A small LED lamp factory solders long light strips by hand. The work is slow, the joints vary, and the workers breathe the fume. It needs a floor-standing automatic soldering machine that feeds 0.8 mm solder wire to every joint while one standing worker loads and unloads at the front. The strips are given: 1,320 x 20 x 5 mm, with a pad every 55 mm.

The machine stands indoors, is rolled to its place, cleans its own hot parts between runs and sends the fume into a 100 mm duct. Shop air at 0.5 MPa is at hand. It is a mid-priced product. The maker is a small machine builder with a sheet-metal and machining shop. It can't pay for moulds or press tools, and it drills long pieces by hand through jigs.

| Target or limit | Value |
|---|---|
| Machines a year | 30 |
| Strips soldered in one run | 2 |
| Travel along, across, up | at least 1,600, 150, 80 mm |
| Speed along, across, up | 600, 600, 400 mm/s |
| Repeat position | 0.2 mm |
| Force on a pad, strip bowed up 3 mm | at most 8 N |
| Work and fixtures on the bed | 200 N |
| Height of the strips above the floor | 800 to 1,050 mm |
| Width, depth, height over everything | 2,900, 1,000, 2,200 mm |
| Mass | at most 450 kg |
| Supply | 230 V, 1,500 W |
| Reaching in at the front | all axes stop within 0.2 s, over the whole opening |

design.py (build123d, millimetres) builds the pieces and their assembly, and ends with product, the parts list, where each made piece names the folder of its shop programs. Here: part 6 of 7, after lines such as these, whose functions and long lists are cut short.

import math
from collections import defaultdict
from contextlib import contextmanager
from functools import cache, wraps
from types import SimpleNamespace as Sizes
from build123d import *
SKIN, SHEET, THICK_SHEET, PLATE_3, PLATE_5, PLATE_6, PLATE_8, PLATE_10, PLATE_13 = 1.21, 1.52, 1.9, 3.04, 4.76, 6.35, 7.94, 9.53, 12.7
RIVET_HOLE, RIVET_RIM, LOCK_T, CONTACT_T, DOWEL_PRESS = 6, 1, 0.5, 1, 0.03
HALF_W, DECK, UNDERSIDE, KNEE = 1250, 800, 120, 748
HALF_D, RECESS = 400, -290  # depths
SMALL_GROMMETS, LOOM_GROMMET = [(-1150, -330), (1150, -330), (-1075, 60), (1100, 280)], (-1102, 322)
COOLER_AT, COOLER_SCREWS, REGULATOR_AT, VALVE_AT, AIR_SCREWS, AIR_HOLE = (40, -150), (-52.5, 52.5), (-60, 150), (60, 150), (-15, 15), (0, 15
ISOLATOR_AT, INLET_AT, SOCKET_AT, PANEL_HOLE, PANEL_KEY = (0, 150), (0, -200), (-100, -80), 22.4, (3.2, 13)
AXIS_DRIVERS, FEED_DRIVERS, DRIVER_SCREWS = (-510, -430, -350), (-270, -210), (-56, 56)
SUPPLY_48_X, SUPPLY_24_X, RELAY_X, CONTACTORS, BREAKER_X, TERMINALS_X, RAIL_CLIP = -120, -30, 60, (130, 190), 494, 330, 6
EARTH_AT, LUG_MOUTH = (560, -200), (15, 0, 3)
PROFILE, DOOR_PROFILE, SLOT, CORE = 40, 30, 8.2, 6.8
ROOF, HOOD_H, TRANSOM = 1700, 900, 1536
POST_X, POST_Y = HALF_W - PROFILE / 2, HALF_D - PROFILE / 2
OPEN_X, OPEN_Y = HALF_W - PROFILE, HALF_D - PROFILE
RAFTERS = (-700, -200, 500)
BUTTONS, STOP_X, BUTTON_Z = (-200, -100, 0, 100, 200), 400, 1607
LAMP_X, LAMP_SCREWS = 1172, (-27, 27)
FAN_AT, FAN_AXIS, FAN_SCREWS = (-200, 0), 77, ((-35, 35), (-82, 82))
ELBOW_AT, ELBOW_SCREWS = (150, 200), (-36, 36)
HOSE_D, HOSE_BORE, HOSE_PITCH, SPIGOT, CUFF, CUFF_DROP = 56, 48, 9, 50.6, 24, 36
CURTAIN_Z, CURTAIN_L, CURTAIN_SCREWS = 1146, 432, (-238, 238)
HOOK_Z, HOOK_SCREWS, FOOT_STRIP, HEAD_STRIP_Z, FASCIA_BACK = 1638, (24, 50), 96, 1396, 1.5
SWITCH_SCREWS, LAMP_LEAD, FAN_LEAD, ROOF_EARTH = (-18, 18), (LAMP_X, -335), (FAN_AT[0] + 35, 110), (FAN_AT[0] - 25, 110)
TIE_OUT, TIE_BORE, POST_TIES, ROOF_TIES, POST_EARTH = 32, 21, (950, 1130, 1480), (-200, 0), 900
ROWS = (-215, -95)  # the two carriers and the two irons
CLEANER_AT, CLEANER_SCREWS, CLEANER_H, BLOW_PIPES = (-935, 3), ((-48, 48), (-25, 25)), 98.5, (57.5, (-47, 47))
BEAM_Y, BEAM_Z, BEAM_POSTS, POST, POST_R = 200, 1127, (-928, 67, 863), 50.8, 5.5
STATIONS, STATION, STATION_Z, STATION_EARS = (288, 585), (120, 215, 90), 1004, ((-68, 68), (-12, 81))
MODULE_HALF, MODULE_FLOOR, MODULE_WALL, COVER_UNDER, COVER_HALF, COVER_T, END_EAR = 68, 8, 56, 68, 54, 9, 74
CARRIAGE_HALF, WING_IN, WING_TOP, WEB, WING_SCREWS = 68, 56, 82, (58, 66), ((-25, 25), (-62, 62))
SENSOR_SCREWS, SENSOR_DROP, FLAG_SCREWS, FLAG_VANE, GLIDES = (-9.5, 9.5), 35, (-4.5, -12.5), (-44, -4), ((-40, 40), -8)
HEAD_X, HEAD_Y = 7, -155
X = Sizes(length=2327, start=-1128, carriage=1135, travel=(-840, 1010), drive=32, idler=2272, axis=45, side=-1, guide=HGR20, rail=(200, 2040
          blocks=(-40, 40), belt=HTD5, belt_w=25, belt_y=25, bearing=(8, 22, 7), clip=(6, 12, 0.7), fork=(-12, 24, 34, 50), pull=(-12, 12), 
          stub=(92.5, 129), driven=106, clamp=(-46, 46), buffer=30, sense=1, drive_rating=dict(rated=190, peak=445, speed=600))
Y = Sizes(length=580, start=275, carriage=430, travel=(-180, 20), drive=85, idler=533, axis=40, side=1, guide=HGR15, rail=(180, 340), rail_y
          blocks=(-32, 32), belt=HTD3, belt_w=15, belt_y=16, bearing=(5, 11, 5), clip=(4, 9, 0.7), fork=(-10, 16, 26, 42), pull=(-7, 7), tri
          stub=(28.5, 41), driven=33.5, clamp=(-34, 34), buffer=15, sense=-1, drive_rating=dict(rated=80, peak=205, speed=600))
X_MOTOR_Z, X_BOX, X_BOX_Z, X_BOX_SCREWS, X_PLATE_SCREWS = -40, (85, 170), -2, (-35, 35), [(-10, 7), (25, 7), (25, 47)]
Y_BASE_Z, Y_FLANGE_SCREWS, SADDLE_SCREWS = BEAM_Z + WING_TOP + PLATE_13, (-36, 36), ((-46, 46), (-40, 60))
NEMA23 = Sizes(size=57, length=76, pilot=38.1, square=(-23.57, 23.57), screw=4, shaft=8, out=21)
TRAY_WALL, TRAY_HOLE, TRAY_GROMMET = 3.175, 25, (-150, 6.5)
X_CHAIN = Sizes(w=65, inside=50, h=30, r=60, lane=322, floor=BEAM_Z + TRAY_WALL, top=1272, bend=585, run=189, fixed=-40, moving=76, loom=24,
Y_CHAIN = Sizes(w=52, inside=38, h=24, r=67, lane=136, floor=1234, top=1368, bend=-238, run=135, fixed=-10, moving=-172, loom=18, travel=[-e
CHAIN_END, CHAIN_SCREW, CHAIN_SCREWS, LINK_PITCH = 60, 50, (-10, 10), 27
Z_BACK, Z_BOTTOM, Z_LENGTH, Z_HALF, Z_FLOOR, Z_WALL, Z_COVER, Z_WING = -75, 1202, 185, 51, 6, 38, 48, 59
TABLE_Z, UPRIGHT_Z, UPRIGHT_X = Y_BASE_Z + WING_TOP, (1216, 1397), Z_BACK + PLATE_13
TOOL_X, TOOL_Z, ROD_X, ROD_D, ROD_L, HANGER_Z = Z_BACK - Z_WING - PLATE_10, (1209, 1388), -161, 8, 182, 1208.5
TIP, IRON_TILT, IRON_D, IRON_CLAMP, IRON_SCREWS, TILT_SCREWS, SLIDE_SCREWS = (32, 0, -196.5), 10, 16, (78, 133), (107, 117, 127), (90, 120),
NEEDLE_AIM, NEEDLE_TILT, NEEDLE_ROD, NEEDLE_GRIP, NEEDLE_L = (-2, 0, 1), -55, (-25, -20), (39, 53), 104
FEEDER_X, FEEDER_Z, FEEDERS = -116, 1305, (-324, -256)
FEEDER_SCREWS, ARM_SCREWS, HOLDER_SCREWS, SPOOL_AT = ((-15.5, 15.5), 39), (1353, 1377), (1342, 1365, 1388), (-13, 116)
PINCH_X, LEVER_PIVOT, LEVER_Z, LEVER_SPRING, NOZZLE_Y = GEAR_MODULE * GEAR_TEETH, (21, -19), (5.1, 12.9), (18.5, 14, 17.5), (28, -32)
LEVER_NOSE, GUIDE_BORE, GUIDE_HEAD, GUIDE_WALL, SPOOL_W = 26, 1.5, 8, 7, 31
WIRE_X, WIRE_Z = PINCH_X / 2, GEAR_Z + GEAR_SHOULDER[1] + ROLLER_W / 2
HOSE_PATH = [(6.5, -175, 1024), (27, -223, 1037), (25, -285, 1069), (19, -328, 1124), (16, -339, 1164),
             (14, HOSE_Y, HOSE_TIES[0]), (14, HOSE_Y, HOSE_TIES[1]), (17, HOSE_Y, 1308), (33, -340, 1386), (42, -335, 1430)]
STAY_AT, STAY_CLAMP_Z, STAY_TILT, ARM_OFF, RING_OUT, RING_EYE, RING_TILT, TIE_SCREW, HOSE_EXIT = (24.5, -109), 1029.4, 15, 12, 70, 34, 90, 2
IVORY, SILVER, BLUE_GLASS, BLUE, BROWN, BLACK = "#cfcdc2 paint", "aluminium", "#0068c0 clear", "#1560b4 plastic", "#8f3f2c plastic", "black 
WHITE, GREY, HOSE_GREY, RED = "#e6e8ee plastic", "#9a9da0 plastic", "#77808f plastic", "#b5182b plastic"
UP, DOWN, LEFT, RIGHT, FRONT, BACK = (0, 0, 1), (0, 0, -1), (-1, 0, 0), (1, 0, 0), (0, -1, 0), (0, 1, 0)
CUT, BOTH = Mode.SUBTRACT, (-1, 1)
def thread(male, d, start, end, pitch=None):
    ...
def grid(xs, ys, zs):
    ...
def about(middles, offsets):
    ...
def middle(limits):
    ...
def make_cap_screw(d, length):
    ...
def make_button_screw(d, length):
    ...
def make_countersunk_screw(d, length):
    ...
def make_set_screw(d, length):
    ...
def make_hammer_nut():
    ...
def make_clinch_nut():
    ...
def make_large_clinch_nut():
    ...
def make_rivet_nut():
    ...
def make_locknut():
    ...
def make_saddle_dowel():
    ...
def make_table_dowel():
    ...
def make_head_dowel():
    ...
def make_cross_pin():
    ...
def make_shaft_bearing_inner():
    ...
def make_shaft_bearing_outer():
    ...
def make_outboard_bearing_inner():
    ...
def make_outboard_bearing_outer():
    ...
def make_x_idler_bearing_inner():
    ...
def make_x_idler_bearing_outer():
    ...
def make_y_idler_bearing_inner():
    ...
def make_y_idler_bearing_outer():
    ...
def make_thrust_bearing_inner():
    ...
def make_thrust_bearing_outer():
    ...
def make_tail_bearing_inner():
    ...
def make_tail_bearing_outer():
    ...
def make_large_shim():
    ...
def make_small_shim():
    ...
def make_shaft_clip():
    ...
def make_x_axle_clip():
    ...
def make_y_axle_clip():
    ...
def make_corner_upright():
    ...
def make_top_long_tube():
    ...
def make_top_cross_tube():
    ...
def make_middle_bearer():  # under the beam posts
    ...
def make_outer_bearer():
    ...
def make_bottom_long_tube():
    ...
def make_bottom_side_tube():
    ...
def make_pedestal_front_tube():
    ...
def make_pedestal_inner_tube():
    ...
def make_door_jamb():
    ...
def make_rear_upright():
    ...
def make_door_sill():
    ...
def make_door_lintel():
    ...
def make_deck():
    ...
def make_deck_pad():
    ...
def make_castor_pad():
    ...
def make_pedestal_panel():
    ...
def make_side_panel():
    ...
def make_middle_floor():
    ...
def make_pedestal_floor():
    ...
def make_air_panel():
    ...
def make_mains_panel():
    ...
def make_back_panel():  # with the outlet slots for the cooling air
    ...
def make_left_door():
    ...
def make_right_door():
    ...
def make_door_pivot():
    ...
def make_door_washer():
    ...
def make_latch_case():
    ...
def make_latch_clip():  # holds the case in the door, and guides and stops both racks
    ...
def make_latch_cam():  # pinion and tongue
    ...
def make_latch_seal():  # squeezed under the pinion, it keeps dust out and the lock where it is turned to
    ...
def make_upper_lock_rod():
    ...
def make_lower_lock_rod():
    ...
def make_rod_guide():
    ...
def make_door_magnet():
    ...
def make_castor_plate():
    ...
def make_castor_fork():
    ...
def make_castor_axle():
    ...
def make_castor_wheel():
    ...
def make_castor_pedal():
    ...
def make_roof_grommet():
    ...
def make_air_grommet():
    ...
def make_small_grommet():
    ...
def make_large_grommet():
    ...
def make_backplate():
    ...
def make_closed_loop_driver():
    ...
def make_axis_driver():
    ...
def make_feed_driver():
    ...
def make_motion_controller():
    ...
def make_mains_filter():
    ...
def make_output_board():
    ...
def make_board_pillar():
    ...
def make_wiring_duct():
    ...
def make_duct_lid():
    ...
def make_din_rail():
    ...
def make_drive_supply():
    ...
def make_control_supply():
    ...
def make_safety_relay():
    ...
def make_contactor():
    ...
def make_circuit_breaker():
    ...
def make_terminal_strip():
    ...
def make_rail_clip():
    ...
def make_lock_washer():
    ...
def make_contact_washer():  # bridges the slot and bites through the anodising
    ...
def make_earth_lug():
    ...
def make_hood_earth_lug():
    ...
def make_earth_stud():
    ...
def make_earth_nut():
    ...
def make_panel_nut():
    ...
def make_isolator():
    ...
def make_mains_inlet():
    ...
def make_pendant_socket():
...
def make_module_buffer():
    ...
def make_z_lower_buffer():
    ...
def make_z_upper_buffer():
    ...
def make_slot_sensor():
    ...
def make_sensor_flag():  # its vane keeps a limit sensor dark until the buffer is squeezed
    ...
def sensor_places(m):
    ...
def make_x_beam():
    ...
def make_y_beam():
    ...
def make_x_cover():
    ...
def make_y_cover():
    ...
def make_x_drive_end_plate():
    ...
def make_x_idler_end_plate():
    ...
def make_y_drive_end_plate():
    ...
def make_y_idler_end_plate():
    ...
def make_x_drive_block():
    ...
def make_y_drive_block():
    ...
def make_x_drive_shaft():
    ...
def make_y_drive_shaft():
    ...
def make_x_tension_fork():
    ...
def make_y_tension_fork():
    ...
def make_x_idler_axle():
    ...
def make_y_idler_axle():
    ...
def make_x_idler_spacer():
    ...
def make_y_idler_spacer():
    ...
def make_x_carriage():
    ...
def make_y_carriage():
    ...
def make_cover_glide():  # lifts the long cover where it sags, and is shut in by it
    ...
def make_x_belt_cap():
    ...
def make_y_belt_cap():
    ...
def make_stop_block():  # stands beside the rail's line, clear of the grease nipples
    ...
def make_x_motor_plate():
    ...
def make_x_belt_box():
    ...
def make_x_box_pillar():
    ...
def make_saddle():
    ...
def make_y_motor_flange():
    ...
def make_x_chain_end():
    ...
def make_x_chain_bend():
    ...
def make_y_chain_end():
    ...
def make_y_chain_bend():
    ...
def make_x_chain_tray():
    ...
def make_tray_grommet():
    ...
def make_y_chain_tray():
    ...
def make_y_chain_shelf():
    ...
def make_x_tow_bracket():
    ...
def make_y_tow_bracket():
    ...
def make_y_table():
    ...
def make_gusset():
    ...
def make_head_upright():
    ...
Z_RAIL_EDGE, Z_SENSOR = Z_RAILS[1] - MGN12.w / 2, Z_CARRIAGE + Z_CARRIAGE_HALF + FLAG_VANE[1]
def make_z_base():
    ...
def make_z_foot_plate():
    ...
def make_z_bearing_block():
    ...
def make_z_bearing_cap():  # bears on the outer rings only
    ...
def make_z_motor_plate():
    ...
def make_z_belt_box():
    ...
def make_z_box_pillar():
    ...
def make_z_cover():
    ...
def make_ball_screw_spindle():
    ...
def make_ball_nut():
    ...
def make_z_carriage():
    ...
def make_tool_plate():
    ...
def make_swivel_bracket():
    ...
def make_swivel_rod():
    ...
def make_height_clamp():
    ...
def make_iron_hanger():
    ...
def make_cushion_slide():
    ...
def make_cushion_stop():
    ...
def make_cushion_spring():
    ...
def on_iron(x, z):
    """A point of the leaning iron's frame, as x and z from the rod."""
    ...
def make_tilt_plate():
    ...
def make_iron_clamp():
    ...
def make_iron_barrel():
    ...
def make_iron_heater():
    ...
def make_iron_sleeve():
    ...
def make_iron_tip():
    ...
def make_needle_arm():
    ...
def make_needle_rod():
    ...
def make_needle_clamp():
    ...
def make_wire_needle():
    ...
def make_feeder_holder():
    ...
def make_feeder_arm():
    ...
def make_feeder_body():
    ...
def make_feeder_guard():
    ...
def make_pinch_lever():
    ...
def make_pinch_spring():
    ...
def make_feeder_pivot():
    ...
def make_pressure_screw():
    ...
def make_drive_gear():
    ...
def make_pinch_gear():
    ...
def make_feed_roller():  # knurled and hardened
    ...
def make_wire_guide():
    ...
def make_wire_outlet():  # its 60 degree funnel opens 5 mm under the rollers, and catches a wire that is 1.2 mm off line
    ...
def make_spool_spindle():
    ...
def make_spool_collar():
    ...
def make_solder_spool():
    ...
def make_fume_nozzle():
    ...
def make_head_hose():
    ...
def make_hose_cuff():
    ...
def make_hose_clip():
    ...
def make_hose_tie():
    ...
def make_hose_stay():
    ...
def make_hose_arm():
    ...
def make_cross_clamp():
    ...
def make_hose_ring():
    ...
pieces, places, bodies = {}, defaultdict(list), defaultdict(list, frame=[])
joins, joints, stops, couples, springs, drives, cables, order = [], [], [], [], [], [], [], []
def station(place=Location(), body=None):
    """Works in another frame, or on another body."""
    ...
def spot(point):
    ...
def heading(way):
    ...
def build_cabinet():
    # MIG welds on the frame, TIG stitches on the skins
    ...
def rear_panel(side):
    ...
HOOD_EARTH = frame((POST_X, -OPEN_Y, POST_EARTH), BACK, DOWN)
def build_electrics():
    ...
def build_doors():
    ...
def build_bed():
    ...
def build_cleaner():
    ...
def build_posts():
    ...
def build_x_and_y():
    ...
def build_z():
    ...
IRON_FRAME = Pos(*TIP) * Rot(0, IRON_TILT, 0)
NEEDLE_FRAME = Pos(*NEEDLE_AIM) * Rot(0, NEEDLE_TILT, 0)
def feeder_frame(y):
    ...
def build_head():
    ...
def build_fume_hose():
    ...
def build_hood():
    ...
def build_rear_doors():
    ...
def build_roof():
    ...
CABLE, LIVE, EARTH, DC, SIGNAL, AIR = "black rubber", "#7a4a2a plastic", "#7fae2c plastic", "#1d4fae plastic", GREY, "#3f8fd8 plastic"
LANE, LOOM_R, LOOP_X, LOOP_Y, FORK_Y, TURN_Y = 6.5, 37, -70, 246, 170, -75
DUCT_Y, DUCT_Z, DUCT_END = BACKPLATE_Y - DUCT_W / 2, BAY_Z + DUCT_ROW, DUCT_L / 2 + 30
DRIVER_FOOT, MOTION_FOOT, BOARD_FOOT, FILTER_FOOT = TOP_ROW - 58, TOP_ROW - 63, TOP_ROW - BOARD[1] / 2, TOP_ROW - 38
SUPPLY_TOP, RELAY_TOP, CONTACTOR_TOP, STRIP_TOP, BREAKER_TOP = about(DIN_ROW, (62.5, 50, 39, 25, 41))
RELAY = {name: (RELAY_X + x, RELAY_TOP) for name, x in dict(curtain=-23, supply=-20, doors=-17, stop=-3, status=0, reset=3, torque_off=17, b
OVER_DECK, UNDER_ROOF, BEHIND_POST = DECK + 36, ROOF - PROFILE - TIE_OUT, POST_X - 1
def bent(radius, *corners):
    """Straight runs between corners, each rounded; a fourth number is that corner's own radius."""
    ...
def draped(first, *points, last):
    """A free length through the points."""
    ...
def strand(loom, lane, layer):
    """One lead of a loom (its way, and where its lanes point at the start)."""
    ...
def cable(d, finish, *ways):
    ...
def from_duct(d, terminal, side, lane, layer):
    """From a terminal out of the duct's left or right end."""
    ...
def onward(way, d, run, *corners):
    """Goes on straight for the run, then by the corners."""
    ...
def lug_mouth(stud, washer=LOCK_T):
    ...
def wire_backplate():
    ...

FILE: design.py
def wire_gantry():
    x, y = X_CHAIN, Y_CHAIN
    (x_low, x_high), (y_low, y_high), (riser, _) = *[(c.floor + c.h / 2, c.top + c.h / 2) for c in (x, y)], LOOM_GROMMET
    over, entry = TABLE_Z + 10, x.fixed - CHAIN_END - 10

    def chain(c, bodies, fixed, bend, moving, ahead, across):
        """From the fixed end round the bend to the moving end, with the two sleeves that lie in it."""
        bend, ahead, up = Vector(bend), Vector(ahead), Vector(UP)
        way = [(bodies[0], Vector(fixed), ahead), (bodies[1], bend, ahead), (bodies[1], bend + (ahead + up) * c.r, up), (bodies[1], bend + up * 2 * c.r, -ahead),
               (bodies[2], Vector(moving), -ahead)]
        for side in BOTH:
            cable(c.loom, BLACK, strand((way, across), side * c.loom / 2 / LANE, 0))
        return way

    x_chain = chain(x, ("frame", "x chain", "x"), (x.fixed, x.lane, x_low), (x.bend, x.lane, x_low), (x.moving, x.lane, x_high), RIGHT, BACK)
    y_chain = chain(y, ("x", "y chain", "y"), (y.lane, y.fixed, y_low), (y.lane, y.bend, y_low), (y.lane, y.moving, y_high), FRONT, LEFT)
    rising = bent(LOOM_R, (-DUCT_END, DUCT_Y, DUCT_Z), (-700, DUCT_Y, DUCT_Z), (-800, x.lane, DUCT_Z), (riser, x.lane, DUCT_Z), (riser, x.lane, DECK + 60),
                  (riser + 25, x.lane, x_low), (entry, x.lane, x_low)), BACK
    along_x = x_chain + bent(LOOM_R, "x", (x.moving, x.lane, x_high), (25, x.lane, x_high), (-20, x.lane, over), (LOOP_X, x.lane, over), (LOOP_X, LOOP_Y, over),
                             (y.lane, LOOP_Y, over), (y.lane, FORK_Y, over)), BACK
    along_y = (bent(LOOM_R, "x", (y.lane, FORK_Y, over), (y.lane, 132, over), (y.lane, 66, y_low), (y.lane, y.fixed, y_low)) + y_chain
               + bent(LOOM_R, "y", (y.lane, y.moving, y_high), (y.lane, TURN_Y, y_high), (y.lane - LOOM_R, TURN_Y, y_high))), LEFT
    on_head = bent(LOOM_R, "y", (y.lane - LOOM_R, TURN_Y, y_high), (y.lane - 2 * LOOM_R, TURN_Y, y_high), (y.lane - 2 * LOOM_R, TURN_Y - LOOM_R, y_high)), FRONT

    def carried(d, terminal, lane, layer, count):
        return from_duct(d, terminal, -1, lane, layer) + [mark for loom in (rising, along_x, along_y, on_head)[:count] for mark in strand(loom, lane, layer)]

    cable(32, BLACK, bent(LOOM_R, (riser, x.lane, DECK + 5), (riser, x.lane, DECK + 60), (riser + 22, x.lane, x_low - LOOM_R)))  # braided sleeve on the rising loom
    y_axis, y_eye, y_motor = Y_BASE_Z + Y.axis, TABLE_Z - SENSOR_DROP, Y.start - Y.drive - NEMA23.size / 2
    rear, front = (Y.start - place for place in sensor_places(Y))
    cable(6, CABLE, onward(carried(6, (-440, DRIVER_FOOT), -2, 0.5, 2), 6, 5, (159, 125, over - 3), (159, 125, y_axis), (159, y_motor - 7, y_axis)))  # Y motor
    cable(5, CABLE, onward(carried(5, (-420, DRIVER_FOOT), 0, -0.5, 2), 5, 12, (175, 112, over - 8), (175, 112, y_axis), (175, y_motor + 1, y_axis)))  # Y encoder
    cable(3.5, CABLE, onward(carried(3.5, (-100, MOTION_FOOT), 2, 0.5, 2), 3.5, 12, (86, 105, y_eye), (86, rear + 6.5, y_eye)))  # Y rear limit
    cable(3.5, CABLE, bent(0, "x", (86, rear - 6.5, y_eye), (86, front + 6.5, y_eye)))  # on to Y home
    cable(3.5, CABLE, onward(carried(3.5, (-100, MOTION_FOOT), -2, -0.5, 3), 3.5, 70, (-40, -89, Z_BOTTOM + Z_SENSOR), (-94, -89, Z_BOTTOM + Z_SENSOR)))  # Z home
    cable(6, CABLE, onward(carried(6, (-360, DRIVER_FOOT), -1, -0.5, 4), 6, 9, (50, HEAD_Y, 1352), (4, HEAD_Y, 1352)))  # Z motor
    cable(4, CABLE, onward(carried(4, (220, BOARD_FOOT), 2.2, -0.5, 4), 4, 9, (62, HEAD_Y - 10, 1332), (-4, HEAD_Y - 10, 1332)))  # Z brake
    for lane, driver, feeder in zip((0, -1), FEED_DRIVERS, FEEDERS):  # feed motors
        cable(5, CABLE, onward(carried(5, (driver - 10, DRIVER_FOOT), lane, 0.5, 4), 5, 125 + lane * LANE, (-20, -237 - lane * LANE, 1392), (-69, feeder, 1392), (-69, feeder, 1333.2)))
    tilt = math.radians(IRON_TILT)
    for layer, station_x, row, gap in zip((0.5, -0.5), STATIONS, ROWS, (-294, -286)):  # irons
        (top_x, top_z), lane = on_iron(0, 168), x.lane + LANE
        z, side, post, under, hole = about(-layer * LANE, (OVER_DECK, -250, BEAM_POSTS[1], BEAM_Z - 24, TRAY_GROMMET[0]))
        socket, level = (station_x, BEAM_Y + POST / 2 - 30), x_low + layer * LANE
        start = bent(17, (*socket, STATION_Z - STATION[1] / 2 - 14), (*socket, z), (station_x, lane, z), (post, lane, z), (post, lane, under), (hole, lane, under),
                     (hole, lane, level), (entry, lane, level))
        way = start + [mark for loom in (along_x, along_y, on_head) for mark in strand(loom, 1, layer)]
        cable(5, CABLE, onward(way, 5, -side - 112, (-20, side - 4, 1405), (-72, gap, 1432), (-100, gap, 1405), (-100, gap, 1272)),
              draped(DOWN, "y", (-100, gap, 1272), (-80, gap + 6, 1212), (-52, gap + 26, 1158), (-22, row - 24, 1172), "z", (-62, row, 1203),
                     (ROD_X + top_x, row, HANGER_Z + top_z), last=(-math.sin(tilt), 0, -math.cos(tilt))))
    for feeder, row in zip(FEEDERS, ROWS):  # solder wire
        with station(feeder_frame(feeder), "y"):
            cable(0.8, "tin", wire := bent(0, (WIRE_X, SPOOL_AT[1], WIRE_Z), (WIRE_X, NOZZLE_Y[1] - GUIDE_HEAD, WIRE_Z)))
        with station(Pos(ROD_X, row, HANGER_Z) * IRON_FRAME * NEEDLE_FRAME):
            needle, into = spot((0, 0, NEEDLE_L)), heading(DOWN)
        cable(3, "#b9d4e6 plastic", draped(DOWN, "y", wire[-1][1], (-158, feeder - 22, 1195), "z", (-228, feeder - 12, 1158), (-256, middle((feeder, row)), 1135),
                                           (-236, row - 12, 1118), needle, last=into))  # PTFE wire tube
    cable(HOSE_D - 2, HOSE_GREY, draped(HOSE_EXIT, "x", HOSE_PATH[-1], (30, -280, 1520), (-55, -160, 1530), (30, -30, 1480), (130, 140, 1385), "frame", (200, 275, 1500),
                                        (*ELBOW_AT, ROOF + SKIN - CUFF_DROP), last=UP))  # the fume hose's free length

def wire_frame():
    (left_x, front_y), (right_x, _), (motor_x, motor_y), (rear_x, rear_y) = SMALL_GROMMETS
    motor, axis_z = X.start + X.drive, BEAM_Z + X_MOTOR_Z

    def through_deck(d, terminal, lane, layer, x, y, *corners):
        way = from_duct(d, terminal, math.copysign(1, x), lane, layer)
        return onward(way, d, abs(x) - DUCT_END, (x, y, way[-1][1].Z), *corners)

    for d, terminal, lane, shift, y, z in ((7, -500, -1.5, -4, BEAM_Y + 15, axis_z - 37), (5, -500, 1.5, 4, BEAM_Y + 31, axis_z - 29)):  # X motor, X encoder
        cable(d, CABLE, through_deck(d, (terminal, DRIVER_FOOT), lane, -2, motor_x + shift, motor_y + 5, (motor_x + shift, motor_y + 5, 885), (motor, y, 1005), (motor, y, z)))
    eye_y, eye_z = BEAM_Y + MODULE_HALF + 11, BEAM_Z + WING_TOP - SENSOR_DROP - 5
    for k, x in enumerate(about(X.start, sensor_places(X))):  # X limits and home
        hole = (rear_x, rear_y) if x > 0 else (LOOM_GROMMET[0] + 14 + 4 * k, LOOM_GROMMET[1] - 14)
        z, up = BEAM_Z + 14 - 4 * k, BEAM_POSTS[-1] + 38 if x > 0 else hole[0]
        to_post = [(up, eye_y, DECK + 60)] if x > 0 else []
        cable(3.5, CABLE, through_deck(3.5, (-80, MOTION_FOOT), k - 1, -2.8, *hole, (*hole, DECK + 60), *to_post, (up, eye_y, z), (x, eye_y, z), (x, eye_y, eye_z)))
    for k, x in enumerate(STATIONS):  # mains and alarm leads of the iron controllers
        for d, terminal, side in ((6, (CONTACTORS[1] + 10, CONTACTOR_TOP), 1), (4, (20 * k, MOTION_FOOT), -1)):
            hole, port, z = (rear_x + 5 - 10 * k, rear_y - 5 * side), (x + 35 * side, BEAM_Y - 20), OVER_DECK - 8 * k
            cable(d, CABLE, through_deck(d, terminal, 2 * k - 1, -2 * side, *hole, (*hole, z), (port[0], hole[1], z), (*port, z), (*port, STATION_Z - STATION[1] / 2)))
    for side, x in zip(BOTH, (left_x, right_x)):  # light curtain
        end, tie = (side * POST_X, -HALF_D - 18), DECK + PROFILE + TIE_OUT - 5
        cable(5, CABLE, through_deck(5, RELAY["curtain"], side, 1.7 - (side > 0) * 3.4, x, front_y - 10, (x, front_y - 10, tie - 15), (side * (OPEN_X - 8), -HALF_D - 10, tie + 8),
                                     (*end, DECK + 92), (*end, CURTAIN_Z - CURTAIN_L / 2 - 12)))
    hole, lug = (right_x + 8, front_y - 8), lug_mouth(HOOD_EARTH, CONTACT_T)
    cable(3, EARTH, through_deck(3, (380, STRIP_TOP), 2.2, 2, *hole, (*hole, DECK + 50), (*lug[:2], DECK + 50), lug))  # the hood's frame
    with station(rear_panel(-1)):
        fan, valve = spot((COOLER_AT[0] - 60, COOLER_AT[1] + 45, -28)), spot((VALVE_AT[0], VALVE_AT[1] - 50, -20))
        outlets = [spot((VALVE_AT[0] + 20, VALVE_AT[1] + 5 * side, -20)) for side in BOTH]
        cable(6, AIR, bent(21, (REGULATOR_AT[0] + 20, REGULATOR_AT[1], 27), (*AIR_HOLE, 27), (*AIR_HOLE, -20), (VALVE_AT[0] - 20, VALVE_AT[1], -20)))
    cable(4, DC, onward(from_duct(4, (280, STRIP_TOP), -1, 1, 1.7), 4, 230, (-840, DUCT_Y, fan[2]), (-920, *fan[1:]), fan))
    cable(4, DC, onward(from_duct(4, (240, BOARD_FOOT), -1, 2.2, -1.4), 4, 300, (*valve[:2], DUCT_Z + 25), valve))
    for side, outlet, pipe in zip(BOTH, outlets, places["Blow pipe"]):  # air to the tip cleaner
        port, turn = (tuple((pipe * Pos(out, 0, 12)).position) for out in (14, 80 - 5 * side))
        hole, lane, z = (motor_x + 4 * side, motor_y - 4), CLEANER_AT[1] + 105 - 4 * side, port[2] + 12
        cable(6, AIR, bent(21, outlet, (outlet[0] - 30, *outlet[1:]), (*hole, outlet[2]), (*hole, z), (hole[0] + 110, lane, z), (turn[0], lane, z), turn, port))

    loom = bent(30, (DUCT_END, DUCT_Y, DUCT_Z), (right_x, DUCT_Y, DUCT_Z), (right_x, front_y + 2, DUCT_Z), (right_x, front_y + 2, DECK + 52), (BEHIND_POST, front_y + 2, DECK + 52),
                (BEHIND_POST, front_y + 2, TRANSOM)), BACK

    def up_the_post(d, terminal, lane, layer, top, *corners, finish=CABLE):
        way = from_duct(d, terminal, 1, lane, layer) + strand(loom, lane, layer)
        cable(d, finish, onward(way, d, top - TRANSOM, *[(x, way[-1][1].Y if y is None else y, z) for x, y, z in corners]))

    contacts, switch_y, switch_z, pair = FASCIA_BACK - HALF_D + 34, OPEN_Y - 12, UNDER_ROOF + 8, (DOOR_PROFILE / 2 + OPEN_X) / 2
    for terminal, lane, x, z in ((RELAY["stop"], 0.45, STOP_X, BUTTON_Z), ((-20, MOTION_FOOT), -0.45, BUTTONS[-1] + 4, BUTTON_Z + 6)):  # stop and other buttons
        up_the_post(5, terminal, lane, -0.5, UNDER_ROOF - 7, (RAFTERS[2] - 25, None, UNDER_ROOF - 7), (x + 35, None, z), (x, None, z), (x, contacts, z))
    reset, others = BUTTONS[1], (BUTTONS[0], *BUTTONS[2:])
    up_the_post(4, RELAY["reset"], -1.2, -0.25, UNDER_ROOF - 3, (reset + 70, None, UNDER_ROOF - 3), (reset + 35, None, BUTTON_Z - 6), (reset, None, BUTTON_Z - 6), (reset, contacts, BUTTON_Z - 6))
    for a, b in zip(others, others[1:]):
        cable(5, CABLE, bent(17, *[(x, contacts + out, BUTTON_Z) for x, out in ((b - 4, 0), (b - 4, 22), (a + 4, 22), (a + 4, 0))]))
    up_the_post(4, (260, BOARD_FOOT), 1, 0.45, UNDER_ROOF + 12, (LAMP_X, LAMP_LEAD[1], UNDER_ROOF + 12), (*LAMP_LEAD, ROOF + 18), (LAMP_X, 12 - POST_Y, ROOF + 18))
    (x, y), box, lug = FAN_LEAD, ROOF + FAN_AXIS + 85, ROOF + SKIN + LUG_MOUTH[2] + LOCK_T
    up_the_post(6, (320, STRIP_TOP), 0, 0.45, UNDER_ROOF, *grid(RAFTERS[1] + 3, (None, 30), UNDER_ROOF), (x + 1.6, y, UNDER_ROOF), (x + 1.6, y, box), (x + 1.6, 35, box))
    up_the_post(3, (400, STRIP_TOP), 0, 1.2, UNDER_ROOF + 5, *grid(RAFTERS[1] - 3, (None, 30), UNDER_ROOF + 5), (x - 3, y, UNDER_ROOF + 5), (x - 3, y, lug + 30),
                (x - 28, y, lug + 30), (x - 28, y, lug), (ROOF_EARTH[0] + LUG_MOUTH[0], y, lug), finish=EARTH)
    up_the_post(4, RELAY["doors"], -1, 0.45, UNDER_ROOF, (POST_X, switch_y - 20, UNDER_ROOF), (pair + 15, switch_y - 20, switch_z), (pair + 15, switch_y, switch_z))  # doors
    cable(4, CABLE, bent(14, *[(x, switch_y - out, switch_z) for x, out in ((pair - 15, 0), (pair - 15, 20), (15 - pair, 20), (15 - pair, 0))]))

    with station(rear_panel(1)):
        inside, outside = spot((*SOCKET_AT, THICK_SHEET - 24)), spot((*SOCKET_AT, THICK_SHEET + 3))
    cable(5, SIGNAL, onward(from_duct(5, (-40, MOTION_FOOT), 1, 2, -1), 5, inside[0] - DUCT_END, (inside[0], DUCT_Y + 2 * LANE, inside[2]), inside))
    with station(places["Pendant plug"][0]):
        boot, leaving = spot(PLUG_KNEE + PLUG_WAY * PLUG_BOOT), heading(PLUG_WAY)
    hanging = draped(leaving, boot, (1231, -443, 1362), (1231, -443, 1330), (1230, -441, 1150), (1232, -440, 900), (1262, -430, 700),
                     (1296, -415, 480), (1280, -408, 250), (1262, -395, 160), (1266, -372, 230), (1318, -335, 370), (1330, -280, 500), (1325, -170, 585), (1285, 60, 490),
                     (1270, 300, outside[2]), last=BACK)
    cable(6, CABLE, onward(hanging, 6, 145, (outside[0], 445, outside[2]), outside))  # pendant


if __name__ == "__main__":
    for build in (build_cabinet, build_electrics, build_doors, build_bed, build_cleaner, build_posts, build_x_and_y, build_fume_hose, build_z, build_head,
                  build_hood, build_rear_doors, build_roof, wire_backplate, wire_gantry, wire_frame):
        build()

    assembly = Compound(children=[
        places["Air grommet"][0] * make_air_grommet(),  # Air grommet-1
        places["Air panel"][0] * make_air_panel(),  # Air panel-1
        places["Air regulator"][0] * make_air_regulator(),  # Air regulator-1
        places["Air valve"][0] * make_air_valve(),  # Air valve-1
        places["Apron"][0] * make_apron(),  # Apron-1
        places["Axis driver"][0] * make_axis_driver(),  # Axis driver-1
        places["Back panel"][0] * make_back_panel(),  # Back panel-1
        places["Backplate"][0] * make_backplate(),  # Backplate-1
        places["Ball nut"][0] * make_ball_nut(),  # Ball nut-1
        *[place * make_ball_plunger() for place in places["Ball plunger"]],  # Ball plunger
        places["Ball screw spindle"][0] * make_ball_screw_spindle(),  # Ball screw spindle-1
        *[place * make_beam_post() for place in places["Beam post"]],  # Beam post
        places["Bed"][0] * make_bed(),  # Bed-1
        *[place * make_bed_bar() for place in places["Bed bar"]],  # Bed bar
        *[place * make_bed_dowel() for place in places["Bed dowel"]],  # Bed dowel
        *[place * make_bed_leg() for place in places["Bed leg"]],  # Bed leg
        *[place * make_blow_pipe() for place in places["Blow pipe"]],  # Blow pipe
        places["Blue button"][0] * make_blue_button(),  # Blue button-1
        *[place * make_board_pillar() for place in places["Board pillar"]],  # Board pillar
        places["Bottom long tube"][0] * make_bottom_long_tube(),  # Bottom long tube-1
        *[place * make_bottom_side_tube() for place in places["Bottom side tube"]],  # Bottom side tube
        *[place * make_button_bezel() for place in places["Button bezel"]],  # Button bezel
        places["Cabinet fan"][0] * make_cabinet_fan(),  # Cabinet fan-1
        *[place * make_carrier() for place in places["Carrier"]],  # Carrier
        *[place * make_carrier_key() for place in places["Carrier key"]],  # Carrier key
        *[place * make_carrier_sole() for place in places["Carrier sole"]],  # Carrier sole
        *[place * make_carrier_stop() for place in places["Carrier stop"]],  # Carrier stop
        *[place * make_castor_axle() for place in places["Castor axle"]],  # Castor axle
        *[place * make_castor_fork() for place in places["Castor fork"]],  # Castor fork
        *[place * make_castor_pad() for place in places["Castor pad"]],  # Castor pad
        *[place * make_castor_pedal() for place in places["Castor pedal"]],  # Castor pedal
        *[place * make_castor_plate() for place in places["Castor plate"]],  # Castor plate
        *[place * make_castor_wheel() for place in places["Castor wheel"]],  # Castor wheel
        places["Circuit breaker"][0] * make_circuit_breaker(),  # Circuit breaker-1
        places["Cleaner base"][0] * make_cleaner_base(),  # Cleaner base-1
        places["Cleaner box"][0] * make_cleaner_box(),  # Cleaner box-1
        places["Cleaner lid"][0] * make_cleaner_lid(),  # Cleaner lid-1
        places["Cleaner post"][0] * make_cleaner_post(),  # Cleaner post-1
        places["Cleaner seat"][0] * make_cleaner_seat(),  # Cleaner seat-1
        *[place * make_clinch_nut() for place in places["Clinch nut"]],  # Clinch nut
        *[place * make_closed_loop_driver() for place in places["Closed loop driver"]],  # Closed loop driver
        places["Contact washer"][0] * make_contact_washer(),  # Contact washer-1
        *[place * make_contactor() for place in places["Contactor"]],  # Contactor
        places["Control supply"][0] * make_control_supply(),  # Control supply-1
        *[place * make_controller_case() for place in places["Controller case"]],  # Controller case
        *[place * make_controller_display() for place in places["Controller display"]],  # Controller display
        *[place * make_controller_front() for place in places["Controller front"]],  # Controller front
        *[place * make_controller_key() for place in places["Controller key"]],  # Controller key
        *[place * make_controller_rocker() for place in places["Controller rocker"]],  # Controller rocker
        *[place * make_corner_upright() for place in places["Corner upright"]],  # Corner upright
        *[place * make_cover_glide() for place in places["Cover glide"]],  # Cover glide
        places["Cross clamp"][0] * make_cross_clamp(),  # Cross clamp-1
        *[place * make_cross_pin() for place in places["Cross pin"]],  # Cross pin
        *[place * make_crossed_member() for place in places["Crossed member"]],  # Crossed member
        *[place * make_curtain_bar() for place in places["Curtain bar"]],  # Curtain bar
        *[place * make_curtain_end() for place in places["Curtain end"]],  # Curtain end
        *[place * make_curtain_window() for place in places["Curtain window"]],  # Curtain window
        *[place * make_cushion_guide_block() for place in places["Cushion guide block"]],  # Cushion guide block
        *[place * make_cushion_rail() for place in places["Cushion rail"]],  # Cushion rail
        *[place * make_cushion_slide() for place in places["Cushion slide"]],  # Cushion slide
        *[place * make_cushion_spring() for place in places["Cushion spring"]],  # Cushion spring
        *[place * make_cushion_stop() for place in places["Cushion stop"]],  # Cushion stop
        places["Deck"][0] * make_deck(),  # Deck-1
        *[place * make_deck_pad() for place in places["Deck pad"]],  # Deck pad
        places["Din rail"][0] * make_din_rail(),  # Din rail-1
        *[place * make_door_jamb() for place in places["Door jamb"]],  # Door jamb
        *[place * make_door_keeper() for place in places["Door keeper"]],  # Door keeper
        places["Door lintel"][0] * make_door_lintel(),  # Door lintel-1
        places["Door magnet"][0] * make_door_magnet(),  # Door magnet-1
        *[place * make_door_pivot() for place in places["Door pivot"]],  # Door pivot
        places["Door sill"][0] * make_door_sill(),  # Door sill-1
        *[place * make_door_switch() for place in places["Door switch"]],  # Door switch
        *[place * make_door_washer() for place in places["Door washer"]],  # Door washer
        *[place * make_drive_gear() for place in places["Drive gear"]],  # Drive gear
        places["Drive supply"][0] * make_drive_supply(),  # Drive supply-1
        places["Duct adapter"][0] * make_duct_adapter(),  # Duct adapter-1
        places["Duct lid"][0] * make_duct_lid(),  # Duct lid-1
        *[place * make_earth_lug() for place in places["Earth lug"]],  # Earth lug
        *[place * make_earth_nut() for place in places["Earth nut"]],  # Earth nut
        *[place * make_earth_stud() for place in places["Earth stud"]],  # Earth stud
        *[place * make_fan_band() for place in places["Fan band"]],  # Fan band
        places["Fan filter"][0] * make_fan_filter(),  # Fan filter-1
        places["Fascia"][0] * make_fascia(),  # Fascia-1
        *[place * make_feed_driver() for place in places["Feed driver"]],  # Feed driver
        *[place * make_feed_motor_rotor() for place in places["Feed motor rotor"]],  # Feed motor rotor
        *[place * make_feed_motor_stator() for place in places["Feed motor stator"]],  # Feed motor stator
        *[place * make_feed_roller() for place in places["Feed roller"]],  # Feed roller
        places["Feeder arm"][0] * make_feeder_arm(),  # Feeder arm-1
        *[place * make_feeder_body() for place in places["Feeder body"]],  # Feeder body
        *[place * make_feeder_guard() for place in places["Feeder guard"]],  # Feeder guard
        places["Feeder holder"][0] * make_feeder_holder(),  # Feeder holder-1
        *[place * make_feeder_pivot() for place in places["Feeder pivot"]],  # Feeder pivot
        *[place * make_foot_slot_strip() for place in places["Foot slot strip"]],  # Foot slot strip
        *[place * make_front_member() for place in places["Front member"]],  # Front member
        *[place * make_front_post() for place in places["Front post"]],  # Front post
        places["Fume fan"][0] * make_fume_fan(),  # Fume fan-1
        places["Fume nozzle"][0] * make_fume_nozzle(),  # Fume nozzle-1
        *[place * make_glazing_channel() for place in places["Glazing channel"]],  # Glazing channel
        places["Green button"][0] * make_green_button(),  # Green button-1
        *[place * make_gusset() for place in places["Gusset"]],  # Gusset
        *[place * make_hammer_nut() for place in places["Hammer nut"]],  # Hammer nut
        *[place * make_handle_plate() for place in places["Handle plate"]],  # Handle plate
        *[place * make_head_dowel() for place in places["Head dowel"]],  # Head dowel
        places["Head hose"][0] * make_head_hose(),  # Head hose-1
        places["Head upright"][0] * make_head_upright(),  # Head upright-1
        *[place * make_height_clamp() for place in places["Height clamp"]],  # Height clamp
        *[place * make_hinge_fixed_leaf() for place in places["Hinge fixed leaf"]],  # Hinge fixed leaf
        *[place * make_hinge_moving_leaf() for place in places["Hinge moving leaf"]],  # Hinge moving leaf
        *[place * make_hinge_packer() for place in places["Hinge packer"]],  # Hinge packer
        *[place * make_hinge_stile() for place in places["Hinge stile"]],  # Hinge stile
        places["Hood earth lug"][0] * make_hood_earth_lug(),  # Hood earth lug-1
        *[place * make_hood_foot() for place in places["Hood foot"]],  # Hood foot
        places["Hose arm"][0] * make_hose_arm(),  # Hose arm-1
        places["Hose clip"][0] * make_hose_clip(),  # Hose clip-1
        places["Hose cuff"][0] * make_hose_cuff(),  # Hose cuff-1
        places["Hose ring"][0] * make_hose_ring(),  # Hose ring-1
        places["Hose stay"][0] * make_hose_stay(),  # Hose stay-1
        *[place * make_hose_tie() for place in places["Hose tie"]],  # Hose tie
        *[place * make_inner_slot_strip() for place in places["Inner slot strip"]],  # Inner slot strip
        *[place * make_iron_barrel() for place in places["Iron barrel"]],  # Iron barrel
        *[place * make_iron_clamp() for place in places["Iron clamp"]],  # Iron clamp
        *[place * make_iron_hanger() for place in places["Iron hanger"]],  # Iron hanger
        *[place * make_iron_heater() for place in places["Iron heater"]],  # Iron heater
        *[place * make_iron_sleeve() for place in places["Iron sleeve"]],  # Iron sleeve
        *[place * make_iron_tip() for place in places["Iron tip"]],  # Iron tip
        places["Isolator"][0] * make_isolator(),  # Isolator-1
        places["Lamp foot"][0] * make_lamp_foot(),  # Lamp foot-1
        places["Lamp lens"][0] * make_lamp_lens(),  # Lamp lens-1
        *[place * make_large_clinch_nut() for place in places["Large clinch nut"]],  # Large clinch nut
        places["Large grommet"][0] * make_large_grommet(),  # Large grommet-1
        *[place * make_large_shim() for place in places["Large shim"]],  # Large shim
        places["Latch cam"][0] * make_latch_cam(),  # Latch cam-1
        places["Latch case"][0] * make_latch_case(),  # Latch case-1
        places["Latch clip"][0] * make_latch_clip(),  # Latch clip-1
        places["Latch seal"][0] * make_latch_seal(),  # Latch seal-1
        places["Left door"][0] * make_left_door(),  # Left door-1
        places["Left slot strip"][0] * make_left_slot_strip(),  # Left slot strip-1
        *[place * make_leg_foot() for place in places["Leg foot"]],  # Leg foot
        *[place * make_lock_washer() for place in places["Lock washer"]],  # Lock washer
        places["Locknut"][0] * make_locknut(),  # Locknut-1
        *[place * make_long_locating_strip() for place in places["Long locating strip"]],  # Long locating strip
        *[place * make_long_slot_strip() for place in places["Long slot strip"]],  # Long slot strip
        places["Lower lock rod"][0] * make_lower_lock_rod(),  # Lower lock rod-1
        places["Mains filter"][0] * make_mains_filter(),  # Mains filter-1
        places["Mains inlet"][0] * make_mains_inlet(),  # Mains inlet-1
        places["Mains panel"][0] * make_mains_panel(),  # Mains panel-1
        places["Middle bearer"][0] * make_middle_bearer(),  # Middle bearer-1
        places["Middle floor"][0] * make_middle_floor(),  # Middle floor-1
        *[place * make_module_buffer() for place in places["Module buffer"]],  # Module buffer
        places["Motion controller"][0] * make_motion_controller(),  # Motion controller-1
        places["Mullion"][0] * make_mullion(),  # Mullion-1
        *[place * make_needle_arm() for place in places["Needle arm"]],  # Needle arm
        *[place * make_needle_clamp() for place in places["Needle clamp"]],  # Needle clamp
        *[place * make_needle_rod() for place in places["Needle rod"]],  # Needle rod
        places["Outboard bearing inner"][0] * make_outboard_bearing_inner(),  # Outboard bearing inner-1
        places["Outboard bearing outer"][0] * make_outboard_bearing_outer(),  # Outboard bearing outer-1
        *[place * make_outer_bearer() for place in places["Outer bearer"]],  # Outer bearer
        places["Output board"][0] * make_output_board(),  # Output board-1
        *[place * make_pane_block() for place in places["Pane block"]],  # Pane block
        *[place * make_panel_nut() for place in places["Panel nut"]],  # Panel nut
        *[place * make_pedestal_floor() for place in places["Pedestal floor"]],  # Pedestal floor
        *[place * make_pedestal_front_tube() for place in places["Pedestal front tube"]],  # Pedestal front tube
        *[place * make_pedestal_inner_tube() for place in places["Pedestal inner tube"]],  # Pedestal inner tube
        *[place * make_pedestal_panel() for place in places["Pedestal panel"]],  # Pedestal panel
        places["Pendant case"][0] * make_pendant_case(),  # Pendant case-1
        places["Pendant display"][0] * make_pendant_display(),  # Pendant display-1
        places["Pendant hook"][0] * make_pendant_hook(),  # Pendant hook-1
        places["Pendant keypad"][0] * make_pendant_keypad(),  # Pendant keypad-1
        places["Pendant loop"][0] * make_pendant_loop(),  # Pendant loop-1
        places["Pendant plug"][0] * make_pendant_plug(),  # Pendant plug-1
        places["Pendant socket"][0] * make_pendant_socket(),  # Pendant socket-1
        *[place * make_pinch_gear() for place in places["Pinch gear"]],  # Pinch gear
        *[place * make_pinch_lever() for place in places["Pinch lever"]],  # Pinch lever
        *[place * make_pinch_spring() for place in places["Pinch spring"]],  # Pinch spring
        *[place * make_plunger_strip() for place in places["Plunger strip"]],  # Plunger strip
        *[place * make_post_cap() for place in places["Post cap"]],  # Post cap
        *[place * make_post_foot() for place in places["Post foot"]],  # Post foot
        *[place * make_post_head() for place in places["Post head"]],  # Post head
        *[place * make_post_slot_strip() for place in places["Post slot strip"]],  # Post slot strip
        *[place * make_pressure_screw() for place in places["Pressure screw"]],  # Pressure screw
        *[place * make_rail_clip() for place in places["Rail clip"]],  # Rail clip
        *[place * make_rear_door_bar() for place in places["Rear door bar"]],  # Rear door bar
        *[place * make_rear_door_stile() for place in places["Rear door stile"]],  # Rear door stile
        *[place * make_rear_handle() for place in places["Rear handle"]],  # Rear handle
        *[place * make_rear_pane() for place in places["Rear pane"]],  # Rear pane
        *[place * make_rear_post() for place in places["Rear post"]],  # Rear post
        *[place * make_rear_upright() for place in places["Rear upright"]],  # Rear upright
        places["Red button"][0] * make_red_button(),  # Red button-1
        places["Right door"][0] * make_right_door(),  # Right door-1
        places["Right slot strip"][0] * make_right_slot_strip(),  # Right slot strip-1
        *[place * make_rivet_nut() for place in places["Rivet nut"]],  # Rivet nut
        *[place * make_rod_guide() for place in places["Rod guide"]],  # Rod guide
        places["Roof"][0] * make_roof(),  # Roof-1
        places["Roof elbow"][0] * make_roof_elbow(),  # Roof elbow-1
        *[place * make_roof_grommet() for place in places["Roof grommet"]],  # Roof grommet
        places["Roof hose"][0] * make_roof_hose(),  # Roof hose-1
        places["Saddle"][0] * make_saddle(),  # Saddle-1
        *[place * make_saddle_dowel() for place in places["Saddle dowel"]],  # Saddle dowel
        places["Safety relay"][0] * make_safety_relay(),  # Safety relay-1
        *[place * make_sensor_flag() for place in places["Sensor flag"]],  # Sensor flag
        *[place * make_shaft_bearing_inner() for place in places["Shaft bearing inner"]],  # Shaft bearing inner
        *[place * make_shaft_bearing_outer() for place in places["Shaft bearing outer"]],  # Shaft bearing outer
        *[place * make_shaft_clip() for place in places["Shaft clip"]],  # Shaft clip
        *[place * make_short_locating_strip() for place in places["Short locating strip"]],  # Short locating strip
        *[place * make_side_member() for place in places["Side member"]],  # Side member
        *[place * make_side_pane() for place in places["Side pane"]],  # Side pane
        *[place * make_side_panel() for place in places["Side panel"]],  # Side panel
        *[place * make_side_slot_strip() for place in places["Side slot strip"]],  # Side slot strip
        *[place * make_slot_sensor() for place in places["Slot sensor"]],  # Slot sensor
        *[place * make_small_grommet() for place in places["Small grommet"]],  # Small grommet
        *[place * make_small_shim() for place in places["Small shim"]],  # Small shim
        *[place * make_solder_spool() for place in places["Solder spool"]],  # Solder spool
        *[place * make_spool_collar() for place in places["Spool collar"]],  # Spool collar
        *[place * make_spool_spindle() for place in places["Spool spindle"]],  # Spool spindle
        places["Stop bezel"][0] * make_stop_bezel(),  # Stop bezel-1
        *[place * make_stop_block() for place in places["Stop block"]],  # Stop block
        places["Stop mushroom"][0] * make_stop_mushroom(),  # Stop mushroom-1
        *[place * make_swivel_bracket() for place in places["Swivel bracket"]],  # Swivel bracket
        *[place * make_swivel_rod() for place in places["Swivel rod"]],  # Swivel rod
        *[place * make_table_dowel() for place in places["Table dowel"]],  # Table dowel
        places["Tail bearing inner"][0] * make_tail_bearing_inner(),  # Tail bearing inner-1
        places["Tail bearing outer"][0] * make_tail_bearing_outer(),  # Tail bearing outer-1
        places["Terminal strip"][0] * make_terminal_strip(),  # Terminal strip-1
        *[place * make_thrust_bearing_inner() for place in places["Thrust bearing inner"]],  # Thrust bearing inner
        *[place * make_thrust_bearing_outer() for place in places["Thrust bearing outer"]],  # Thrust bearing outer
        *[place * make_tie_block() for place in places["Tie block"]],  # Tie block
        *[place * make_tie_loop() for place in places["Tie loop"]],  # Tie loop
        *[place * make_tilt_plate() for place in places["Tilt plate"]],  # Tilt plate
        places["Tool plate"][0] * make_tool_plate(),  # Tool plate-1
        *[place * make_top_cross_tube() for place in places["Top cross tube"]],  # Top cross tube
        *[place * make_top_long_tube() for place in places["Top long tube"]],  # Top long tube
        places["Tray grommet"][0] * make_tray_grommet(),  # Tray grommet-1
        places["Upper lock rod"][0] * make_upper_lock_rod(),  # Upper lock rod-1
        places["Visor"][0] * make_visor(),  # Visor-1
        *[place * make_wire_guide() for place in places["Wire guide"]],  # Wire guide
        *[place * make_wire_needle() for place in places["Wire needle"]],  # Wire needle
        *[place * make_wire_outlet() for place in places["Wire outlet"]],  # Wire outlet
        places["Wiring duct"][0] * make_wiring_duct(),  # Wiring duct-1
        *[place * make_work_clip() for place in places["Work clip"]],  # Work clip
        *[place * make_work_pin() for place in places["Work pin"]],  # Work pin
        *[place * make_workpiece() for place in places["Workpiece"]],  # Workpiece
        *[place * make_x_axle_clip() for place in places["X axle clip"]],  # X axle clip
        places["X beam"][0] * make_x_beam(),  # X beam-1
        places["X belt"][0] * make_x_belt(),  # X belt-1
        places["X belt box"][0] * make_x_belt_box(),  # X belt box-1
        places["X belt cap"][0] * make_x_belt_cap(),  # X belt cap-1
        places["X belt grip"][0] * make_x_belt_grip(),  # X belt grip-1
        *[place * make_x_box_pillar() for place in places["X box pillar"]],  # X box pillar
        *[place * make_x_buffer() for place in places["X buffer"]],  # X buffer
        places["X carriage"][0] * make_x_carriage(),  # X carriage-1

        places["X chain bend"][0] * make_x_chain_bend(),  # X chain bend-1
        *[place * make_x_chain_end() for place in places["X chain end"]],  # X chain end
        places["X chain tray"][0] * make_x_chain_tray(),  # X chain tray-1
        places["X cover"][0] * make_x_cover(),  # X cover-1
        places["X drive block"][0] * make_x_drive_block(),  # X drive block-1
        places["X drive end plate"][0] * make_x_drive_end_plate(),  # X drive end plate-1
        places["X drive shaft"][0] * make_x_drive_shaft(),  # X drive shaft-1
        *[place * make_x_guide_block() for place in places["X guide block"]],  # X guide block
        places["X idler"][0] * make_x_idler(),  # X idler-1
        places["X idler axle"][0] * make_x_idler_axle(),  # X idler axle-1
        *[place * make_x_idler_bearing_inner() for place in places["X idler bearing inner"]],  # X idler bearing inner
        *[place * make_x_idler_bearing_outer() for place in places["X idler bearing outer"]],  # X idler bearing outer
        places["X idler end plate"][0] * make_x_idler_end_plate(),  # X idler end plate-1
        places["X idler spacer"][0] * make_x_idler_spacer(),  # X idler spacer-1
        places["X input pulley"][0] * make_x_input_pulley(),  # X input pulley-1
        places["X motor belt"][0] * make_x_motor_belt(),  # X motor belt-1
        places["X motor plate"][0] * make_x_motor_plate(),  # X motor plate-1
        places["X motor pulley"][0] * make_x_motor_pulley(),  # X motor pulley-1
        places["X motor rotor"][0] * make_x_motor_rotor(),  # X motor rotor-1
        places["X motor stator"][0] * make_x_motor_stator(),  # X motor stator-1
        places["X pulley"][0] * make_x_pulley(),  # X pulley-1
        places["X rail"][0] * make_x_rail(),  # X rail-1
        places["X tension fork"][0] * make_x_tension_fork(),  # X tension fork-1
        places["X tow bracket"][0] * make_x_tow_bracket(),  # X tow bracket-1
        *[place * make_y_axle_clip() for place in places["Y axle clip"]],  # Y axle clip
        places["Y beam"][0] * make_y_beam(),  # Y beam-1
        places["Y belt"][0] * make_y_belt(),  # Y belt-1
        places["Y belt cap"][0] * make_y_belt_cap(),  # Y belt cap-1
        places["Y belt grip"][0] * make_y_belt_grip(),  # Y belt grip-1
        places["Y carriage"][0] * make_y_carriage(),  # Y carriage-1
        places["Y chain bend"][0] * make_y_chain_bend(),  # Y chain bend-1
        *[place * make_y_chain_end() for place in places["Y chain end"]],  # Y chain end
        places["Y chain shelf"][0] * make_y_chain_shelf(),  # Y chain shelf-1
        places["Y chain tray"][0] * make_y_chain_tray(),  # Y chain tray-1
        places["Y coupling"][0] * make_y_coupling(),  # Y coupling-1
        places["Y cover"][0] * make_y_cover(),  # Y cover-1
        places["Y drive block"][0] * make_y_drive_block(),  # Y drive block-1
        places["Y drive end plate"][0] * make_y_drive_end_plate(),  # Y drive end plate-1
        places["Y drive shaft"][0] * make_y_drive_shaft(),  # Y drive shaft-1
        *[place * make_y_guide_block() for place in places["Y guide block"]],  # Y guide block
        places["Y idler"][0] * make_y_idler(),  # Y idler-1
        places["Y idler axle"][0] * make_y_idler_axle(),  # Y idler axle-1
        *[place * make_y_idler_bearing_inner() for place in places["Y idler bearing inner"]],  # Y idler bearing inner
        *[place * make_y_idler_bearing_outer() for place in places["Y idler bearing outer"]],  # Y idler bearing outer
        places["Y idler end plate"][0] * make_y_idler_end_plate(),  # Y idler end plate-1
        places["Y idler spacer"][0] * make_y_idler_spacer(),  # Y idler spacer-1
        places["Y motor flange"][0] * make_y_motor_flange(),  # Y motor flange-1
        places["Y motor rotor"][0] * make_y_motor_rotor(),  # Y motor rotor-1
        places["Y motor stator"][0] * make_y_motor_stator(),  # Y motor stator-1
        places["Y pulley"][0] * make_y_pulley(),  # Y pulley-1
        places["Y rail"][0] * make_y_rail(),  # Y rail-1
        places["Y table"][0] * make_y_table(),  # Y table-1
        places["Y tension fork"][0] * make_y_tension_fork(),  # Y tension fork-1
        places["Y tow bracket"][0] * make_y_tow_bracket(),  # Y tow bracket-1
        *[place * make_yellow_button() for place in places["Yellow button"]],  # Yellow button
        places["Z base"][0] * make_z_base(),  # Z base-1
        places["Z bearing block"][0] * make_z_bearing_block(),  # Z bearing block-1
        places["Z bearing cap"][0] * make_z_bearing_cap(),  # Z bearing cap-1
        places["Z belt"][0] * make_z_belt(),  # Z belt-1
        places["Z belt box"][0] * make_z_belt_box(),  # Z belt box-1
        *[place * make_z_box_pillar() for place in places["Z box pillar"]],  # Z box pillar
        places["Z carriage"][0] * make_z_carriage(),  # Z carriage-1
        places["Z cover"][0] * make_z_cover(),  # Z cover-1
        places["Z foot plate"][0] * make_z_foot_plate(),  # Z foot plate-1
        *[place * make_z_guide_block() for place in places["Z guide block"]],  # Z guide block
        places["Z input pulley"][0] * make_z_input_pulley(),  # Z input pulley-1
        places["Z lower buffer"][0] * make_z_lower_buffer(),  # Z lower buffer-1
        places["Z motor plate"][0] * make_z_motor_plate(),  # Z motor plate-1
        places["Z motor pulley"][0] * make_z_motor_pulley(),  # Z motor pulley-1
        places["Z motor rotor"][0] * make_z_motor_rotor(),  # Z motor rotor-1
        places["Z motor stator"][0] * make_z_motor_stator(),  # Z motor stator-1
        *[place * make_z_rail() for place in places["Z rail"]],  # Z rail
        places["Z upper buffer"][0] * make_z_upper_buffer(),  # Z upper buffer-1
        *[place * make_button_screw(3, 6) for place in places["Button screw M3x6"]],  # Button screw M3x6
        *[place * make_button_screw(3, 8) for place in places["Button screw M3x8"]],  # Button screw M3x8
        *[place * make_button_screw(3, 30) for place in places["Button screw M3x30"]],  # Button screw M3x30
        *[place * make_button_screw(4, 6) for place in places["Button screw M4x6"]],  # Button screw M4x6
        *[place * make_button_screw(4, 8) for place in places["Button screw M4x8"]],  # Button screw M4x8
        *[place * make_button_screw(4, 10) for place in places["Button screw M4x10"]],  # Button screw M4x10
        *[place * make_button_screw(4, 12) for place in places["Button screw M4x12"]],  # Button screw M4x12
        *[place * make_button_screw(4, 16) for place in places["Button screw M4x16"]],  # Button screw M4x16
        *[place * make_button_screw(5, 10) for place in places["Button screw M5x10"]],  # Button screw M5x10
        *[place * make_button_screw(5, 12) for place in places["Button screw M5x12"]],  # Button screw M5x12
        *[place * make_button_screw(5, 16) for place in places["Button screw M5x16"]],  # Button screw M5x16
        *[place * make_button_screw(5, 20) for place in places["Button screw M5x20"]],  # Button screw M5x20
        *[place * make_button_screw(8, 20) for place in places["Button screw M8x20"]],  # Button screw M8x20
        *[place * make_cap_screw(3, 6) for place in places["Cap screw M3x6"]],  # Cap screw M3x6
        *[place * make_cap_screw(3, 8) for place in places["Cap screw M3x8"]],  # Cap screw M3x8
        *[place * make_cap_screw(3, 10) for place in places["Cap screw M3x10"]],  # Cap screw M3x10
        *[place * make_cap_screw(3, 12) for place in places["Cap screw M3x12"]],  # Cap screw M3x12
        *[place * make_cap_screw(3, 20) for place in places["Cap screw M3x20"]],  # Cap screw M3x20
        *[place * make_cap_screw(3, 25) for place in places["Cap screw M3x25"]],  # Cap screw M3x25
        *[place * make_cap_screw(4, 8) for place in places["Cap screw M4x8"]],  # Cap screw M4x8
        *[place * make_cap_screw(4, 10) for place in places["Cap screw M4x10"]],  # Cap screw M4x10
        *[place * make_cap_screw(4, 12) for place in places["Cap screw M4x12"]],  # Cap screw M4x12
        *[place * make_cap_screw(4, 16) for place in places["Cap screw M4x16"]],  # Cap screw M4x16
        *[place * make_cap_screw(4, 18) for place in places["Cap screw M4x18"]],  # Cap screw M4x18
        *[place * make_cap_screw(4, 25) for place in places["Cap screw M4x25"]],  # Cap screw M4x25
        *[place * make_cap_screw(4, 35) for place in places["Cap screw M4x35"]],  # Cap screw M4x35
        *[place * make_cap_screw(5, 12) for place in places["Cap screw M5x12"]],  # Cap screw M5x12
        *[place * make_cap_screw(5, 14) for place in places["Cap screw M5x14"]],  # Cap screw M5x14
        *[place * make_cap_screw(5, 16) for place in places["Cap screw M5x16"]],  # Cap screw M5x16
        *[place * make_cap_screw(5, 20) for place in places["Cap screw M5x20"]],  # Cap screw M5x20
        *[place * make_cap_screw(5, 25) for place in places["Cap screw M5x25"]],  # Cap screw M5x25
        *[place * make_cap_screw(8, 12) for place in places["Cap screw M8x12"]],  # Cap screw M8x12
        *[place * make_cap_screw(8, 30) for place in places["Cap screw M8x30"]],  # Cap screw M8x30
        *[place * make_countersunk_screw(3, 10) for place in places["Countersunk screw M3x10"]],  # Countersunk screw M3x10
        *[place * make_countersunk_screw(4, 8) for place in places["Countersunk screw M4x8"]],  # Countersunk screw M4x8
        *[place * make_countersunk_screw(4, 12) for place in places["Countersunk screw M4x12"]],  # Countersunk screw M4x12
        *[place * make_countersunk_screw(4, 16) for place in places["Countersunk screw M4x16"]],  # Countersunk screw M4x16
        *[place * make_countersunk_screw(4, 20) for place in places["Countersunk screw M4x20"]],  # Countersunk screw M4x20
        *[place * make_countersunk_screw(5, 20) for place in places["Countersunk screw M5x20"]],  # Countersunk screw M5x20
        *[place * make_countersunk_screw(5, 35) for place in places["Countersunk screw M5x35"]],  # Countersunk screw M5x35
        *[place * make_countersunk_screw(6, 20) for place in places["Countersunk screw M6x20"]],  # Countersunk screw M6x20
        *[place * make_set_screw(3, 4) for place in places["Set screw M3x4"]],  # Set screw M3x4
        *[place * make_set_screw(3, 5) for place in places["Set screw M3x5"]],  # Set screw M3x5
        *[place * make_set_screw(4, 5) for place in places["Set screw M4x5"]],  # Set screw M4x5
        *[place * make_set_screw(4, 10) for place in places["Set screw M4x10"]],  # Set screw M4x10
        *[place * make_set_screw(4, 25) for place in places["Set screw M4x25"]],  # Set screw M4x25
        *[place * make_set_screw(8, 8) for place in places["Set screw M8x8"]],  # Set screw M8x8
        *[place * make_set_screw(8, 12) for place in places["Set screw M8x12"]],  # Set screw M8x12
    ])

    def listed(entry):
        if isinstance(entry, dict):
            return entry
        taps = [thread(False, h["tap"], h["at"], Vector(h["at"]) + Vector(h["way"]) * h["tap_depth"]) for h in entry.holes if "tap" in h]
        threads = entry.entry.get("threads", []) + taps
        return {**entry.entry, **({"threads": threads} if threads else {})}

    product = {
        "name": "BBA-8331HX long-beam soldering robot",
        "yearly": 30,
        "pieces": {name: listed(entry) for name, entry in pieces.items()},
        "bodies": bodies,
        "joins": joins,
        "joints": joints,
        "stops": stops,
        "couples": couples,
        "springs": springs,
        "drives": drives,
        "tools": [{"on": f"Iron tip-{k + 1}", "at": [ROD_X + TIP[0], y, HANGER_Z + TIP[2]], "payload_kg": 0.8} for k, y in enumerate(ROWS[::-1])],
